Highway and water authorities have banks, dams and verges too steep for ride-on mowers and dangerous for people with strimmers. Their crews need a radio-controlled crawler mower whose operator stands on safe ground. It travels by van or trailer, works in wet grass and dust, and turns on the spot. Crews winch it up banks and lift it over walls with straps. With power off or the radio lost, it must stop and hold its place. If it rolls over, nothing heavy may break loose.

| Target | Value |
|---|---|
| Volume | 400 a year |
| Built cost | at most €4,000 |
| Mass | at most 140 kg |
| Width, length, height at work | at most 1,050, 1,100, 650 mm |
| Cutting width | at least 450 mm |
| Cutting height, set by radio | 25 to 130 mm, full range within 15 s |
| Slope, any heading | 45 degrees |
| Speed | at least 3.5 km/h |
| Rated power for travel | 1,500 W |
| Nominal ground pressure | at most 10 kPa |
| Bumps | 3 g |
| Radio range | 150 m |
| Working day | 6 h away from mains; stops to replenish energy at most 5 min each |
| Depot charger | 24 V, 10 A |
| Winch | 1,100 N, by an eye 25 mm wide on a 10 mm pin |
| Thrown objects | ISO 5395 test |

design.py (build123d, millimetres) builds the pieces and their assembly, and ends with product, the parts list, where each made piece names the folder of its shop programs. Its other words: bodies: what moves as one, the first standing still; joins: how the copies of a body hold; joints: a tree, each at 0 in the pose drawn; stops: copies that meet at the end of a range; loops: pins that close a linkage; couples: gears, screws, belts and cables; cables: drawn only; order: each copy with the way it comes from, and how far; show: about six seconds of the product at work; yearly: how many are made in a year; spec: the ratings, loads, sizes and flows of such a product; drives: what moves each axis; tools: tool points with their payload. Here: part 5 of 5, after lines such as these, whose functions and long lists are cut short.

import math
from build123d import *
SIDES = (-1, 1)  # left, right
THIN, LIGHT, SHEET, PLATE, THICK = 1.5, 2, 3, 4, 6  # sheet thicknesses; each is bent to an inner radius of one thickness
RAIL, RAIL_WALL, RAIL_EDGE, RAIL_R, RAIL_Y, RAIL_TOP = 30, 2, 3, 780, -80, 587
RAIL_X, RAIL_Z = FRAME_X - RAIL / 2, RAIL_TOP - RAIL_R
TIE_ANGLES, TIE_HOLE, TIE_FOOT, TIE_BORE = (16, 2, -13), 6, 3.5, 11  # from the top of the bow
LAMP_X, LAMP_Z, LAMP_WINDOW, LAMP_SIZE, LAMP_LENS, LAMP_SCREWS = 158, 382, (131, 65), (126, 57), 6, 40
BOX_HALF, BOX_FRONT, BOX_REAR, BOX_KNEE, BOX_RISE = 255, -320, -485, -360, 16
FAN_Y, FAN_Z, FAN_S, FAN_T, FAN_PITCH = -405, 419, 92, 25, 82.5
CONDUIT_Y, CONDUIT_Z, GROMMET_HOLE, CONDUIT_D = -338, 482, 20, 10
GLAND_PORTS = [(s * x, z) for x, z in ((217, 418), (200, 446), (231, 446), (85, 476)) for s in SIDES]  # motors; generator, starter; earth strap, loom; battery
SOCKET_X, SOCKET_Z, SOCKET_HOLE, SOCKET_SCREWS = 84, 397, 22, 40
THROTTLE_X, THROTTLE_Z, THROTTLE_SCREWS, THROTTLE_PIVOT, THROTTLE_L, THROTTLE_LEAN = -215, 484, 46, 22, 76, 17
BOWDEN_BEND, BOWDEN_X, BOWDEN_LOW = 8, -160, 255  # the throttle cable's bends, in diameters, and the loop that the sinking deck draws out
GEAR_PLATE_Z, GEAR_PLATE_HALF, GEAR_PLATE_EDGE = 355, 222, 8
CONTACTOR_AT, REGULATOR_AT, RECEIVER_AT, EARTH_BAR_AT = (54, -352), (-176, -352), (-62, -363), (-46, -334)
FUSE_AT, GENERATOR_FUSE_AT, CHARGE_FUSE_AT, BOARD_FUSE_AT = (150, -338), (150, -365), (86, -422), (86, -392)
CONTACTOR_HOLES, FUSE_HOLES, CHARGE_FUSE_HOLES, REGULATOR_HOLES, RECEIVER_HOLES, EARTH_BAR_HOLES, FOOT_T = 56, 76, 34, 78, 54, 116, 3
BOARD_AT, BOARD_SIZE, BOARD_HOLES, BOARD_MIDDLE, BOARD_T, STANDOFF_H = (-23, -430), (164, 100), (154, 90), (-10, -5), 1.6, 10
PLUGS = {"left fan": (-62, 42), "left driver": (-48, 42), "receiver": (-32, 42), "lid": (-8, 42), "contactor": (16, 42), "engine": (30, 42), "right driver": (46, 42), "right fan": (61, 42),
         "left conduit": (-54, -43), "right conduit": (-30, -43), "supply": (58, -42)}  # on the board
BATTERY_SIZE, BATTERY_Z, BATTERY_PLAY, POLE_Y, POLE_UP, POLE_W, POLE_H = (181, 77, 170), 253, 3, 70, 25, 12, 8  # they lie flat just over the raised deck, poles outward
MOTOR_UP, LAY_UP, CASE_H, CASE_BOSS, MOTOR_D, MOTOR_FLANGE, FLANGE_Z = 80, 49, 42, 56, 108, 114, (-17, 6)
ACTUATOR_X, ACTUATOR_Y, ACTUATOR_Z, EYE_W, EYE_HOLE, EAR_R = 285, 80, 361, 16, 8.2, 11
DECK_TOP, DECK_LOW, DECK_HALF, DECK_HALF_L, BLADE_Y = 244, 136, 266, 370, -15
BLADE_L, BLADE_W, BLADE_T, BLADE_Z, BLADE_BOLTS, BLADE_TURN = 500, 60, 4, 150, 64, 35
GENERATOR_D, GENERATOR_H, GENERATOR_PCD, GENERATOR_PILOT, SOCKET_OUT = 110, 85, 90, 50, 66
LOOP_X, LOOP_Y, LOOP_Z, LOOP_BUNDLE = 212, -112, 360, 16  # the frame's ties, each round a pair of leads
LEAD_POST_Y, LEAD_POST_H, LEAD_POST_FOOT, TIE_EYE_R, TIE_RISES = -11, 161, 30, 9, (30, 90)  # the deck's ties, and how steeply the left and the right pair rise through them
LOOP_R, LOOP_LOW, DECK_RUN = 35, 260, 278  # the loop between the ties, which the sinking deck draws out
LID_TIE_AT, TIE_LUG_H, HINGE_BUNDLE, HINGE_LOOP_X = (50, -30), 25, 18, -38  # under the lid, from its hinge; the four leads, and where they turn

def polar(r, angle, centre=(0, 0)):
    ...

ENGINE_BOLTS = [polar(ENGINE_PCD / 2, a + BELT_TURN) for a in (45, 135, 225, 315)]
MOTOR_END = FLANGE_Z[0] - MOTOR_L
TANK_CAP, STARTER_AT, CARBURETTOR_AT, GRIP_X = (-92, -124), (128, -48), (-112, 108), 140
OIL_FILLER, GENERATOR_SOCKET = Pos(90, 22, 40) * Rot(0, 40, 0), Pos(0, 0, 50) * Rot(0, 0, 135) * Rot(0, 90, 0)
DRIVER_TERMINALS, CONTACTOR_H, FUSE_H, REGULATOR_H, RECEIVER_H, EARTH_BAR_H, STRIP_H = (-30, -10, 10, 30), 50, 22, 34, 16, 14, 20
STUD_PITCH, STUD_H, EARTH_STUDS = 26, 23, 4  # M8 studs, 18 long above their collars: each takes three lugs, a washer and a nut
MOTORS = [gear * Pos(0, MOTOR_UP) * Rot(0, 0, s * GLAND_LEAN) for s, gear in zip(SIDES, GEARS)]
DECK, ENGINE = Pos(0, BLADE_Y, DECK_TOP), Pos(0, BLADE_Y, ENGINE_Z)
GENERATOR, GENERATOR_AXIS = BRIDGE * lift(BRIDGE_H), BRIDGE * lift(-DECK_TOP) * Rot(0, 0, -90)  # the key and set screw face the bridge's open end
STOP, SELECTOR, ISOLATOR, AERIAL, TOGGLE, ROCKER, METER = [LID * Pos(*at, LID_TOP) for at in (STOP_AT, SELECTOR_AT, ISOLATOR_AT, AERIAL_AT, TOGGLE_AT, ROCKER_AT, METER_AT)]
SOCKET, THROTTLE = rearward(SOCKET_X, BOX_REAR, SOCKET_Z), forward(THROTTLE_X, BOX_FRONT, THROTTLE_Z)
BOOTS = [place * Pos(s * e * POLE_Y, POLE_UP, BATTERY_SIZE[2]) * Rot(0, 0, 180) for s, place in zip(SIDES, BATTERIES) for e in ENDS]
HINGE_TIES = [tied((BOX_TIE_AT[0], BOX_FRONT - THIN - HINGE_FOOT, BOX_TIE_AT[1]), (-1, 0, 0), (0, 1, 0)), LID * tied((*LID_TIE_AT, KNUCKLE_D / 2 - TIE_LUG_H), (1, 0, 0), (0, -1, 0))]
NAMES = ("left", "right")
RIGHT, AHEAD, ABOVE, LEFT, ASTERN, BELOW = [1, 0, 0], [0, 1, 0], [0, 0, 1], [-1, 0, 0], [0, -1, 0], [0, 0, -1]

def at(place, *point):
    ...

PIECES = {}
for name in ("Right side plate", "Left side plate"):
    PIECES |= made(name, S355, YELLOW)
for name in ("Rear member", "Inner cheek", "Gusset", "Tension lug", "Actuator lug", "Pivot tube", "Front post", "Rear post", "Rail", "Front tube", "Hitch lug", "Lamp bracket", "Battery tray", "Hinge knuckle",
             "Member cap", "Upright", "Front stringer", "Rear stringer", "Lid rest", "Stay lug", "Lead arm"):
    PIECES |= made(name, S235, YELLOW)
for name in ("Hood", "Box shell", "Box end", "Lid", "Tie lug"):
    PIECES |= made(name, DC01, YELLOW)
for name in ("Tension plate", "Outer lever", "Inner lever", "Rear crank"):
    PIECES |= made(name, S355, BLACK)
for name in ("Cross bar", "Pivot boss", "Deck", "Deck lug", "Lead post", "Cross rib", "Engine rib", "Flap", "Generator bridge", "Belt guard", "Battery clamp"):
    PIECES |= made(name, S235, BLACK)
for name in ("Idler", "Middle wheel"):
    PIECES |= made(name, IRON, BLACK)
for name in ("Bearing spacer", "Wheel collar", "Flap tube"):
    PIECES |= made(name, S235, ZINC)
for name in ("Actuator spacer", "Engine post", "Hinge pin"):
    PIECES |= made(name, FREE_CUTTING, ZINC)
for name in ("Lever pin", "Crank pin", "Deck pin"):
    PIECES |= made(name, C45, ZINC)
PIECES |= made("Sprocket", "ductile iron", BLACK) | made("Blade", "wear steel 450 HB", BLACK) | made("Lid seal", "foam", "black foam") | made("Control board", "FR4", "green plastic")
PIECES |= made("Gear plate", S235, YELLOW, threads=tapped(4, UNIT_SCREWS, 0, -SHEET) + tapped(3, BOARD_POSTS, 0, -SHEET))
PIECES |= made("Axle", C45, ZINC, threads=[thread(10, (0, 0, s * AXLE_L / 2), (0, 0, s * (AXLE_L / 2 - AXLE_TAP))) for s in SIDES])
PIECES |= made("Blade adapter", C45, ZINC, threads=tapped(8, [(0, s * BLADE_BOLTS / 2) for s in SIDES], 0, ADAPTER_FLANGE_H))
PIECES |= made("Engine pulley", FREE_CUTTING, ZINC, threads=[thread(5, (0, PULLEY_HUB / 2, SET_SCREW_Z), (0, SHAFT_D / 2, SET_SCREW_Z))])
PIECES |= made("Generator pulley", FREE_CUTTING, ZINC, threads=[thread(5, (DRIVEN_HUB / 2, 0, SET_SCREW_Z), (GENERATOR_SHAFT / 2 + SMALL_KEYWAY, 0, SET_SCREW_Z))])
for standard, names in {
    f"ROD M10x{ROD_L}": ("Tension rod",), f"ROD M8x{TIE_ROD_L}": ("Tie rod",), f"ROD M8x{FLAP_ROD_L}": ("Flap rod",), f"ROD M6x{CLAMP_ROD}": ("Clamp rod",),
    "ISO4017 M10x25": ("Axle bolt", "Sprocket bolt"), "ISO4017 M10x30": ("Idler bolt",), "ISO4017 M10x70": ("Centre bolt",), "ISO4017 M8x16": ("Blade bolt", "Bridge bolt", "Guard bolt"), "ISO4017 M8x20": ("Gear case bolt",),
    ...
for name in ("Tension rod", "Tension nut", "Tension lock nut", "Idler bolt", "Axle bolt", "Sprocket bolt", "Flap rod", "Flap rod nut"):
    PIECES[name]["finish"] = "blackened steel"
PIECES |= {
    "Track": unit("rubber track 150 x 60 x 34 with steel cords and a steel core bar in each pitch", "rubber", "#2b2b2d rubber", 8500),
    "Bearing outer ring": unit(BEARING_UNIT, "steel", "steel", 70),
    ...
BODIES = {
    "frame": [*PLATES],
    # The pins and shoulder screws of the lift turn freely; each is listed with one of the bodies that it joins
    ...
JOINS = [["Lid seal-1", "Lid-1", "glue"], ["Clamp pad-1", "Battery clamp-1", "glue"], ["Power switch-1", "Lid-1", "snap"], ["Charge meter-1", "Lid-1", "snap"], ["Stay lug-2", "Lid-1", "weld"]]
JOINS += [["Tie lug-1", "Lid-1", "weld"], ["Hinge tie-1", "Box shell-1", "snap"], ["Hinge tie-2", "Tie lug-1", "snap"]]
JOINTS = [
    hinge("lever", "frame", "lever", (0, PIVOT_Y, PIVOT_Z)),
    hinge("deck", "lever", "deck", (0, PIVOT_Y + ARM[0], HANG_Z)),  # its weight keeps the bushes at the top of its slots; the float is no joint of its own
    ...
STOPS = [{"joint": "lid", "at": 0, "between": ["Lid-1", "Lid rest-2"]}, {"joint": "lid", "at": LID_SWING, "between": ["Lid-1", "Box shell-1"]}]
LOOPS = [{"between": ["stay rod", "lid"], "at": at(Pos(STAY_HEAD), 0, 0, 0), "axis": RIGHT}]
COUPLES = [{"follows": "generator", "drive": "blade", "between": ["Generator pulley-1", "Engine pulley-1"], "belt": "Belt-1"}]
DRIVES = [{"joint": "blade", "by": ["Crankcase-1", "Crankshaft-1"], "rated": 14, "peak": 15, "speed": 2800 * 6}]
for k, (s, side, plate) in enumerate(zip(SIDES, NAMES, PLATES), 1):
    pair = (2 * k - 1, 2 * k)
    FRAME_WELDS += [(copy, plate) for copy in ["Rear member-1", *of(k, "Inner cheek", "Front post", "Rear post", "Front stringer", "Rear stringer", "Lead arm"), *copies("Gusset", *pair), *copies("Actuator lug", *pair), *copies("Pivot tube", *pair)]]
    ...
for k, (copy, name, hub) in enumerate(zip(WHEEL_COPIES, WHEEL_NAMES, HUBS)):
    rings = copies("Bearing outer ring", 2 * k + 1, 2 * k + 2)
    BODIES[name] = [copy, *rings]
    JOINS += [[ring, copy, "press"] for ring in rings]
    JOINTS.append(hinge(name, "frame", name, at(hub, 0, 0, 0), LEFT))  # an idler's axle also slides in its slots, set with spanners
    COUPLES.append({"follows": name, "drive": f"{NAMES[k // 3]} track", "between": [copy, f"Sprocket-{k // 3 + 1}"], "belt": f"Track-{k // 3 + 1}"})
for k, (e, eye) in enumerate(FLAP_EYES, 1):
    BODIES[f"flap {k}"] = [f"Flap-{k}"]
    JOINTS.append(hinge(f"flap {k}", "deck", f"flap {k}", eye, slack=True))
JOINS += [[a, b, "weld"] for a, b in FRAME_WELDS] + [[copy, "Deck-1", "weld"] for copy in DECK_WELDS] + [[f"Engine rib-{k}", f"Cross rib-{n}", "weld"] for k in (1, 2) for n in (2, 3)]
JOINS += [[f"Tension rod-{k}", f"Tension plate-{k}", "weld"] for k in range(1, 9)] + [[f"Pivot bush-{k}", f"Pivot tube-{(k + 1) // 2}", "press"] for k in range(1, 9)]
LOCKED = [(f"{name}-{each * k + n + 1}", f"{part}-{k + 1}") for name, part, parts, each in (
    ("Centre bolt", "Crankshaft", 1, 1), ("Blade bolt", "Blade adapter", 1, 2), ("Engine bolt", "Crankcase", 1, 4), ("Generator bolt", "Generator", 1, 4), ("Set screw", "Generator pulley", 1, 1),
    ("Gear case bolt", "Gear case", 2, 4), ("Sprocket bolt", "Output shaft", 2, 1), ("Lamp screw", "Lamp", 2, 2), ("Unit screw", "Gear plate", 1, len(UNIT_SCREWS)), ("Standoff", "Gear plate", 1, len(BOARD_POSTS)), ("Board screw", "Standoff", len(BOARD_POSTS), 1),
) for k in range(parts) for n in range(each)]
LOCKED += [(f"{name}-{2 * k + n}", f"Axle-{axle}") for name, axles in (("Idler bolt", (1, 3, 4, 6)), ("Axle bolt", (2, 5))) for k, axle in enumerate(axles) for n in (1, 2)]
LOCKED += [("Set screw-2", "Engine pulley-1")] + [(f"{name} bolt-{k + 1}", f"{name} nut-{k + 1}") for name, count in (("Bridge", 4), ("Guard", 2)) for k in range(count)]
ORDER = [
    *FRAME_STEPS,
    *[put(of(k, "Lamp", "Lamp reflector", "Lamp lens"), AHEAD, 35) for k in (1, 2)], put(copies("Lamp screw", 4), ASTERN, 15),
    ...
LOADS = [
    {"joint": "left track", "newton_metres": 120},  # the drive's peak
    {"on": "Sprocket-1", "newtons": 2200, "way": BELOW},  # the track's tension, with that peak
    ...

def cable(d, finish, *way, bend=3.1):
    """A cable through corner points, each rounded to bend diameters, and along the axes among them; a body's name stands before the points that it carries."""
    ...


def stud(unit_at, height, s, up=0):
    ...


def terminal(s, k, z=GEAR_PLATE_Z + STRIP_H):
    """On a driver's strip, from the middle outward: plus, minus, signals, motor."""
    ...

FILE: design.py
def plug(name, z=GEAR_PLATE_Z + STANDOFF_H + BOARD_T):
    return (BOARD_AT[0] + PLUGS[name][0], BOARD_AT[1] + PLUGS[name][1], z)


def port(place, ahead):
    return (place[0], BOX_FRONT + ahead, place[1])


def under_rail(s, angle):
    return (s * RAIL_X, *polar(RAIL_R - RAIL - TIE_FOOT - TIE_BORE / 2, 90 - angle, (RAIL_Y, RAIL_Z)))


def conduit(s, last):
    """From the board, out through the box's end and along the rail."""
    name = f"{NAMES[s > 0]} conduit"
    return [plug(name), plug(name, 430), (s * 170, -440, 436), (s * 205, CONDUIT_Y - 18, CONDUIT_Z), (s * 270, CONDUIT_Y + 2, CONDUIT_Z), (s * 268, -294, 492), under_rail(s, -14.8), *[under_rail(s, angle) for angle in (-9, -5, -1, 5, 9, 13, last)]]


def battery_lead(s):
    """From the rear pole on side s, up and in through its gland."""
    pole = POLES[s > 0][1]
    return [pole, (*pole[:2], 400), port(BATTERY_PORTS[s > 0], 85), port(BATTERY_PORTS[s > 0], -52)]


def deck_loop(s, aside, run_on):
    """A lead to the deck on side s, by its place in the pair: down through the frame's tie, round a hanging loop, and up through the deck's tie."""
    x, rise = s * (LOOP_X + aside), TIE_RISES[s > 0]
    tie = (LEAD_POST_Y, DECK_TOP + LEAD_POST_H)
    return [(x, LOOP_Y, STARTER_PORT[1]), *[Axis((x, LOOP_Y, z), BELOW) for z in (LOOP_Z, LOOP_LOW + LOOP_R)], Axis((x, LOOP_Y + LOOP_R, LOOP_LOW), AHEAD),
            "deck", Axis((x, *tie), (0, *polar(1, rise))), (x, *polar(run_on, rise, tie))]


def hinge_loop(ahead, inside, run_in, run_on):
    """A lead to the lid, by its place in the bundle: leftward through the wall's tie, up round a half turn, and back beside the hinge through the lid's tie."""
    low, high = [place.position + (0, ahead, -s * inside) for s, place in zip(SIDES, HINGE_TIES)]
    middle = (low + high) / 2
    return [low + (run_in, 0, 0), Axis(low, LEFT), Axis((HINGE_LOOP_X, low.Y, low.Z), LEFT), Axis((HINGE_LOOP_X + low.Z - middle.Z, middle.Y, middle.Z), high - low - ((high - low).X, 0, 0)),
            Axis((HINGE_LOOP_X, high.Y, high.Z), RIGHT), "lid", Axis(high, RIGHT), high + (run_on, 0, 0)]


POLES = [[at(boot, 0, 0, POLE_H + 4) for boot in BOOTS[k : k + 2]] for k in (0, 2)]
GENERATOR_PORT, STARTER_PORT, EARTH_PORT, LOOM_PORT, *BATTERY_PORTS = GLAND_PORTS[2:]
LAMP_TOP = LAMP_Z + LAMP_SIZE[1] / 2
RED, DARK, GREY = "red plastic", "black plastic", "grey plastic"
LIVE, SWITCHED, UNFUSED = stud(CONTACTOR_AT, CONTACTOR_H, 1), stud(CONTACTOR_AT, CONTACTOR_H, -1), stud(FUSE_AT, FUSE_H, -1)
EARTH = [stud(EARTH_BAR_AT, EARTH_BAR_H, k) for k in range(1 - EARTH_STUDS, EARTH_STUDS, 2)]
BLADE_FUSE = lambda fuse_at, s, z=GEAR_PLATE_Z + FUSE_H: (fuse_at[0] + 6 * s, fuse_at[1], z)

# Supply rails
#   24 V battery: two 12 V 24 Ah blocks in series, 25 mm2, through the 150 A fuse and the isolator to the contactor's live stud; minus ends on the earth bar. 86 A running, 150 A at the most.
#   24 V drives: from the contactor, 10 mm2 to each driver, 40 A running and 70 A peak. The stop button is in series with the coils of the contactor and of the lift, starter and ignition relays:
#   it sets the brakes, stops the actuators and earths the ignition.
#   28 V charge: the generator, 54 A, through the regulator and its own 70 A fuse, and the charging socket, 10 A, through its 15 A fuse. Both join the battery's side of the main fuse,
#   so an open isolator or a blown main fuse stops engine and drives, and the generator keeps its battery.
#   24 V auxiliaries: from the live stud through the 20 A fuse beside it, 2.5 mm2, to the board; there 15 A for the lift and 5 A for the rest. 5 V, 0.5 A: the board's converter, for the processor, its tilt sensor and the receiver.
# Loads
#   Track motors with their Hall sensors and brakes: the drivers, by the motor cables; speed, direction and release come from the board by the signal cables.
#   Actuators, 3 A each: the board's 30 A reversing relays, by the conduits. Lamps, 0.75 A each: the lamp relay, by the left conduit and the link under the hood.
#   Starter, 60 A: the starter lead and the engine's earth strap, 10 mm2 each. Its solenoid, 1 A, and the ignition lead: the engine loom. Fans: the board's fan outputs.
#   Loom and generator lead unplug at the deck. Tilt sensor: on the board, which softens starts and stops on a bank, and earths the ignition beyond 50 degrees.
#   Stop button, start switch, power switch, lamp switch and charge meter: the board's inputs, by the lid loom and its branches. Aerial: the receiver, by its coaxial lead.
# Service loops
#   The leads to the deck and the lid are fine-stranded. Those to the deck hang in pairs from a lead arm to a lead post, and the throttle cable sags free beside the left pair.
#   Those to the lid make a half turn beside the hinge, and are tied with the lid half open.
CABLES = [
    cable(9, RED, POLES[0][0], (*POLES[0][0][:2], 352), (-120, -200, 345), (120, -200, 345), (*POLES[1][0][:2], 352), POLES[1][0]),
    cable(9, RED, *battery_lead(1), UNFUSED),
    cable(9, DARK, *battery_lead(-1), EARTH[0]),
    cable(9, RED, stud(FUSE_AT, FUSE_H, 1), stud(FUSE_AT, FUSE_H, 1, 33), *hinge_loop(4.5, 0, 80, 72), (122, -392, 452), at(ISOLATOR, 13, 0, -44)),
    cable(9, RED, LIVE, *hinge_loop(-4.5, 0, 30, 55), (105, -415, 452), at(ISOLATOR, -13, 0, -44)),
    *[cable(6, RED, SWITCHED, (s * 60, -380, 422), terminal(s, 0, 420), terminal(s, 0)) for s in SIDES],
    cable(6, DARK, EARTH[1], (-80, -385, 410), terminal(-1, 1, 408), terminal(-1, 1)),
    cable(6, DARK, EARTH[3], (5, -386, 410), terminal(1, 1, 408), terminal(1, 1)),
    cable(6, DARK, stud(REGULATOR_AT, REGULATOR_H, 1), (-150, -376, 422), (-70, -372, 422), EARTH[1]),
    cable(6, RED, stud(REGULATOR_AT, REGULATOR_H, -1), (-160, -392, 452), (140, -392, 434), stud(GENERATOR_FUSE_AT, FUSE_H, 1)),
    cable(6, RED, stud(GENERATOR_FUSE_AT, FUSE_H, -1), UNFUSED),
    cable(3, RED, at(SOCKET, -4, 0, -22), BLADE_FUSE(CHARGE_FUSE_AT, -1, SOCKET_Z), BLADE_FUSE(CHARGE_FUSE_AT, -1)),
    cable(3, RED, BLADE_FUSE(CHARGE_FUSE_AT, 1), BLADE_FUSE(CHARGE_FUSE_AT, 1, 396), (110, -350, 402), UNFUSED),
    cable(3, DARK, at(SOCKET, 4, 0, -22), (88, -440, 402), (10, -400, 402), EARTH[3]),
    cable(3.6, RED, LIVE, BLADE_FUSE(BOARD_FUSE_AT, -1, 416), BLADE_FUSE(BOARD_FUSE_AT, -1)),
    cable(3.6, RED, BLADE_FUSE(BOARD_FUSE_AT, 1), BLADE_FUSE(BOARD_FUSE_AT, 1, 410), plug("supply", 410), plug("supply")),

    cable(3.6, DARK, EARTH[2], (-20, -360, 416), *[(x + 5, y, z) for x, y, z in (plug("supply", 416), plug("supply"))]),
    cable(3, GREY, plug("contactor"), plug("contactor", 395), (CONTACTOR_AT[0] - CONTACTOR_HOLES / 2 + 6, -364, 395)),
    *[cable(1.8, colour, *[(x + k * 2.5, y, z) for x, y, z in (plug("receiver"), plug("receiver", 392), (RECEIVER_AT[0], RECEIVER_AT[1] - 8, 392), (RECEIVER_AT[0], RECEIVER_AT[1] - 8, GEAR_PLATE_Z + RECEIVER_H))])
      for k, colour in ((-1, RED), (0, GREY), (1, DARK))],
    *[cable(4, GREY, plug(f"{side} driver"), plug(f"{side} driver", 400), terminal(s, 2, 400), terminal(s, 2)) for s, side in zip(SIDES, NAMES)],
    *[cable(3, GREY, plug(f"{side} fan"), plug(f"{side} fan", 404), (s * 170, -384, 402), (s * (BOX_HALF - THIN - FAN_T), FAN_Y + 43, FAN_Z - 25)) for s, side in zip(SIDES, NAMES)],
    *[cable(10, DARK, terminal(s, 3), terminal(s, 3, GLAND_PORTS[k][1]), port(GLAND_PORTS[k], -22), port(GLAND_PORTS[k], 34), at(MOTORS[k], 0, MOTOR_D / 2 + 8, MOTOR_END + 12)) for k, s in enumerate(SIDES)],
    cable(CONDUIT_D, DARK, *conduit(-1, 19), under_rail(-1, 25), (-264, 341, 425), (-264, 341, 368), (-LAMP_X - LAMP_SIZE[0] / 2, 341, 368)),
    cable(CONDUIT_D, DARK, *conduit(1, 20), (RAIL_X, 172, 448), (ACTUATOR_X, 84, 448), "right actuator", (ACTUATOR_X, 84, 414)),
    cable(8, DARK, under_rail(-1, TIE_ANGLES[0] + 0.4), (-RAIL_X, 160, 500), (-RAIL_X, 125, 462), (-ACTUATOR_X, 82, 440), "left actuator", (-ACTUATOR_X, 84, 414)),  # branches off the lamps' conduit
    cable(8, DARK, *[(s * (LAMP_X + 50), 340, z) for s, z in ((-1, LAMP_TOP), (-1, 440), (1, 440), (1, LAMP_TOP))]),
    cable(9, DARK, plug("engine"), plug("engine", 428), (160, -366, 432), port(LOOM_PORT, -34), port(LOOM_PORT, 48), (185, -266, 526), (175, -190, 526), *deck_loop(1, -3, 31), (188, -68, 436), (188, -66, 384), at(ENGINE, STARTER_AT[0] + 36, STARTER_AT[1], 90)),
    cable(6, RED, LIVE, (110, -356, 456), port(STARTER_PORT, -32), port(STARTER_PORT, 120), *deck_loop(1, 5, 22), (200, -85, 427), (185, -90, 344), at(ENGINE, *polar(28, -45, STARTER_AT), 60)),
    cable(10, DARK, (GENERATOR_PORT[0], -368, GEAR_PLATE_Z + REGULATOR_H), port(GENERATOR_PORT, -48), port(GENERATOR_PORT, 40), *deck_loop(-1, -3, 57), (-209, 38, DECK_RUN), (-215, 202, DECK_RUN),
          at(GENERATOR * GENERATOR_SOCKET, 0, 0, SOCKET_OUT + 45), at(GENERATOR * GENERATOR_SOCKET, 0, 0, SOCKET_OUT)),
    cable(6, DARK, EARTH[2], (-45, -380, 434), (-125, -392, 455), (-170, -354, 472), port(EARTH_PORT, -29), port(EARTH_PORT, 40), *deck_loop(-1, 5, 36), (-217, 20, DECK_RUN), at(ENGINE, ENGINE_BOLTS[1][0] - 13, ENGINE_BOLTS[1][1], 10)),
    cable(5, DARK, at(THROTTLE, 0, -22, 38), (THROTTLE_X, -262, 430), (BOWDEN_X, -110, 440), (BOWDEN_X, -115, BOWDEN_LOW), Axis((BOWDEN_X, -35, BOWDEN_LOW), AHEAD), "deck", Axis(at(ENGINE, -130, 76, 72), AHEAD), bend=BOWDEN_BEND),
    cable(6, GREY, plug("lid"), plug("lid", 438), (45, -378, 456), *hinge_loop(0, 6, 25, 28), (62, -380, 466), at(STOP, 0, 19, -32)),
    cable(3, GREY, "lid", at(STOP, 10, 10, -32), (110, -385, 478), at(SELECTOR, -10, 0, -32)),
    cable(3, GREY, "lid", at(STOP, -10, 10, -32), at(ROCKER, 0, 0, -40), at(ROCKER, 0, 0, -22)),
    *[cable(2, colour, "lid", at(STOP, x, 19, -28), at(METER, x, 0, -28), at(METER, x, 0, -18)) for x, colour in ((-6, RED), (6, DARK))],
    cable(3, GREY, "lid", at(SELECTOR, 10, 0, -32), at(TOGGLE, 0, 0, -32), at(TOGGLE, 0, 0, -14)),
    cable(2.5, DARK, (RECEIVER_AT[0], RECEIVER_AT[1] + 8, GEAR_PLATE_Z + RECEIVER_H), (RECEIVER_AT[0] + 5, -362, 450), (32, -362, 452), *hinge_loop(-4.5, 6, 12, 10), (62, -356, 456), (110, -455, 455), at(AERIAL, 0, 0, -32), at(AERIAL, 0, 0, -12)),
]

product = {
    "name": "Remote-control crawler mower",
    "yearly": 400,
    "pieces": PIECES,
    "bodies": BODIES,
    "joins": JOINS + [[screw, part, "glue"] for screw, part in LOCKED],
    "joints": JOINTS,
    "stops": STOPS,
    "loops": LOOPS,
    "couples": COUPLES,
    "drives": DRIVES,
    "tools": [{"on": "Blade-1", "at": [0, BLADE_Y, BLADE_Z], "payload_kg": 0}],
    "cables": CABLES,
    "order": ORDER,
    # It stands on 60 degrees across a bank and 54 nose down; nose up on 57 with the deck lowered, and on 51 with it raised.
    "show": [
        {"light": True, "seconds": 0.4},
        {"move": {"left lift": -44, "right lift": -44, "blade": 720, "left fan": 720, "right fan": 720}, "seconds": 1.5},
        {"move": {"left track": 400, "right track": 400, "blade": 2160, "left fan": 1800, "right fan": 1800}, "seconds": 2, "steady": True},
        {"move": {"left track": 580, "right track": 220, "blade": 2880, "left fan": 2340, "right fan": 2340}, "seconds": 1, "steady": True},
        {"move": {"left lift": 0, "right lift": 0, "blade": 3600, "left fan": 2880, "right fan": 2880}, "seconds": 1.5},
    ],
    "spec": {"grams": 140000, "size": [930, 900, None], "volts": 24, "watts": 1500, "hot": {"Silencer-1": 300}, "loads": LOADS},
}
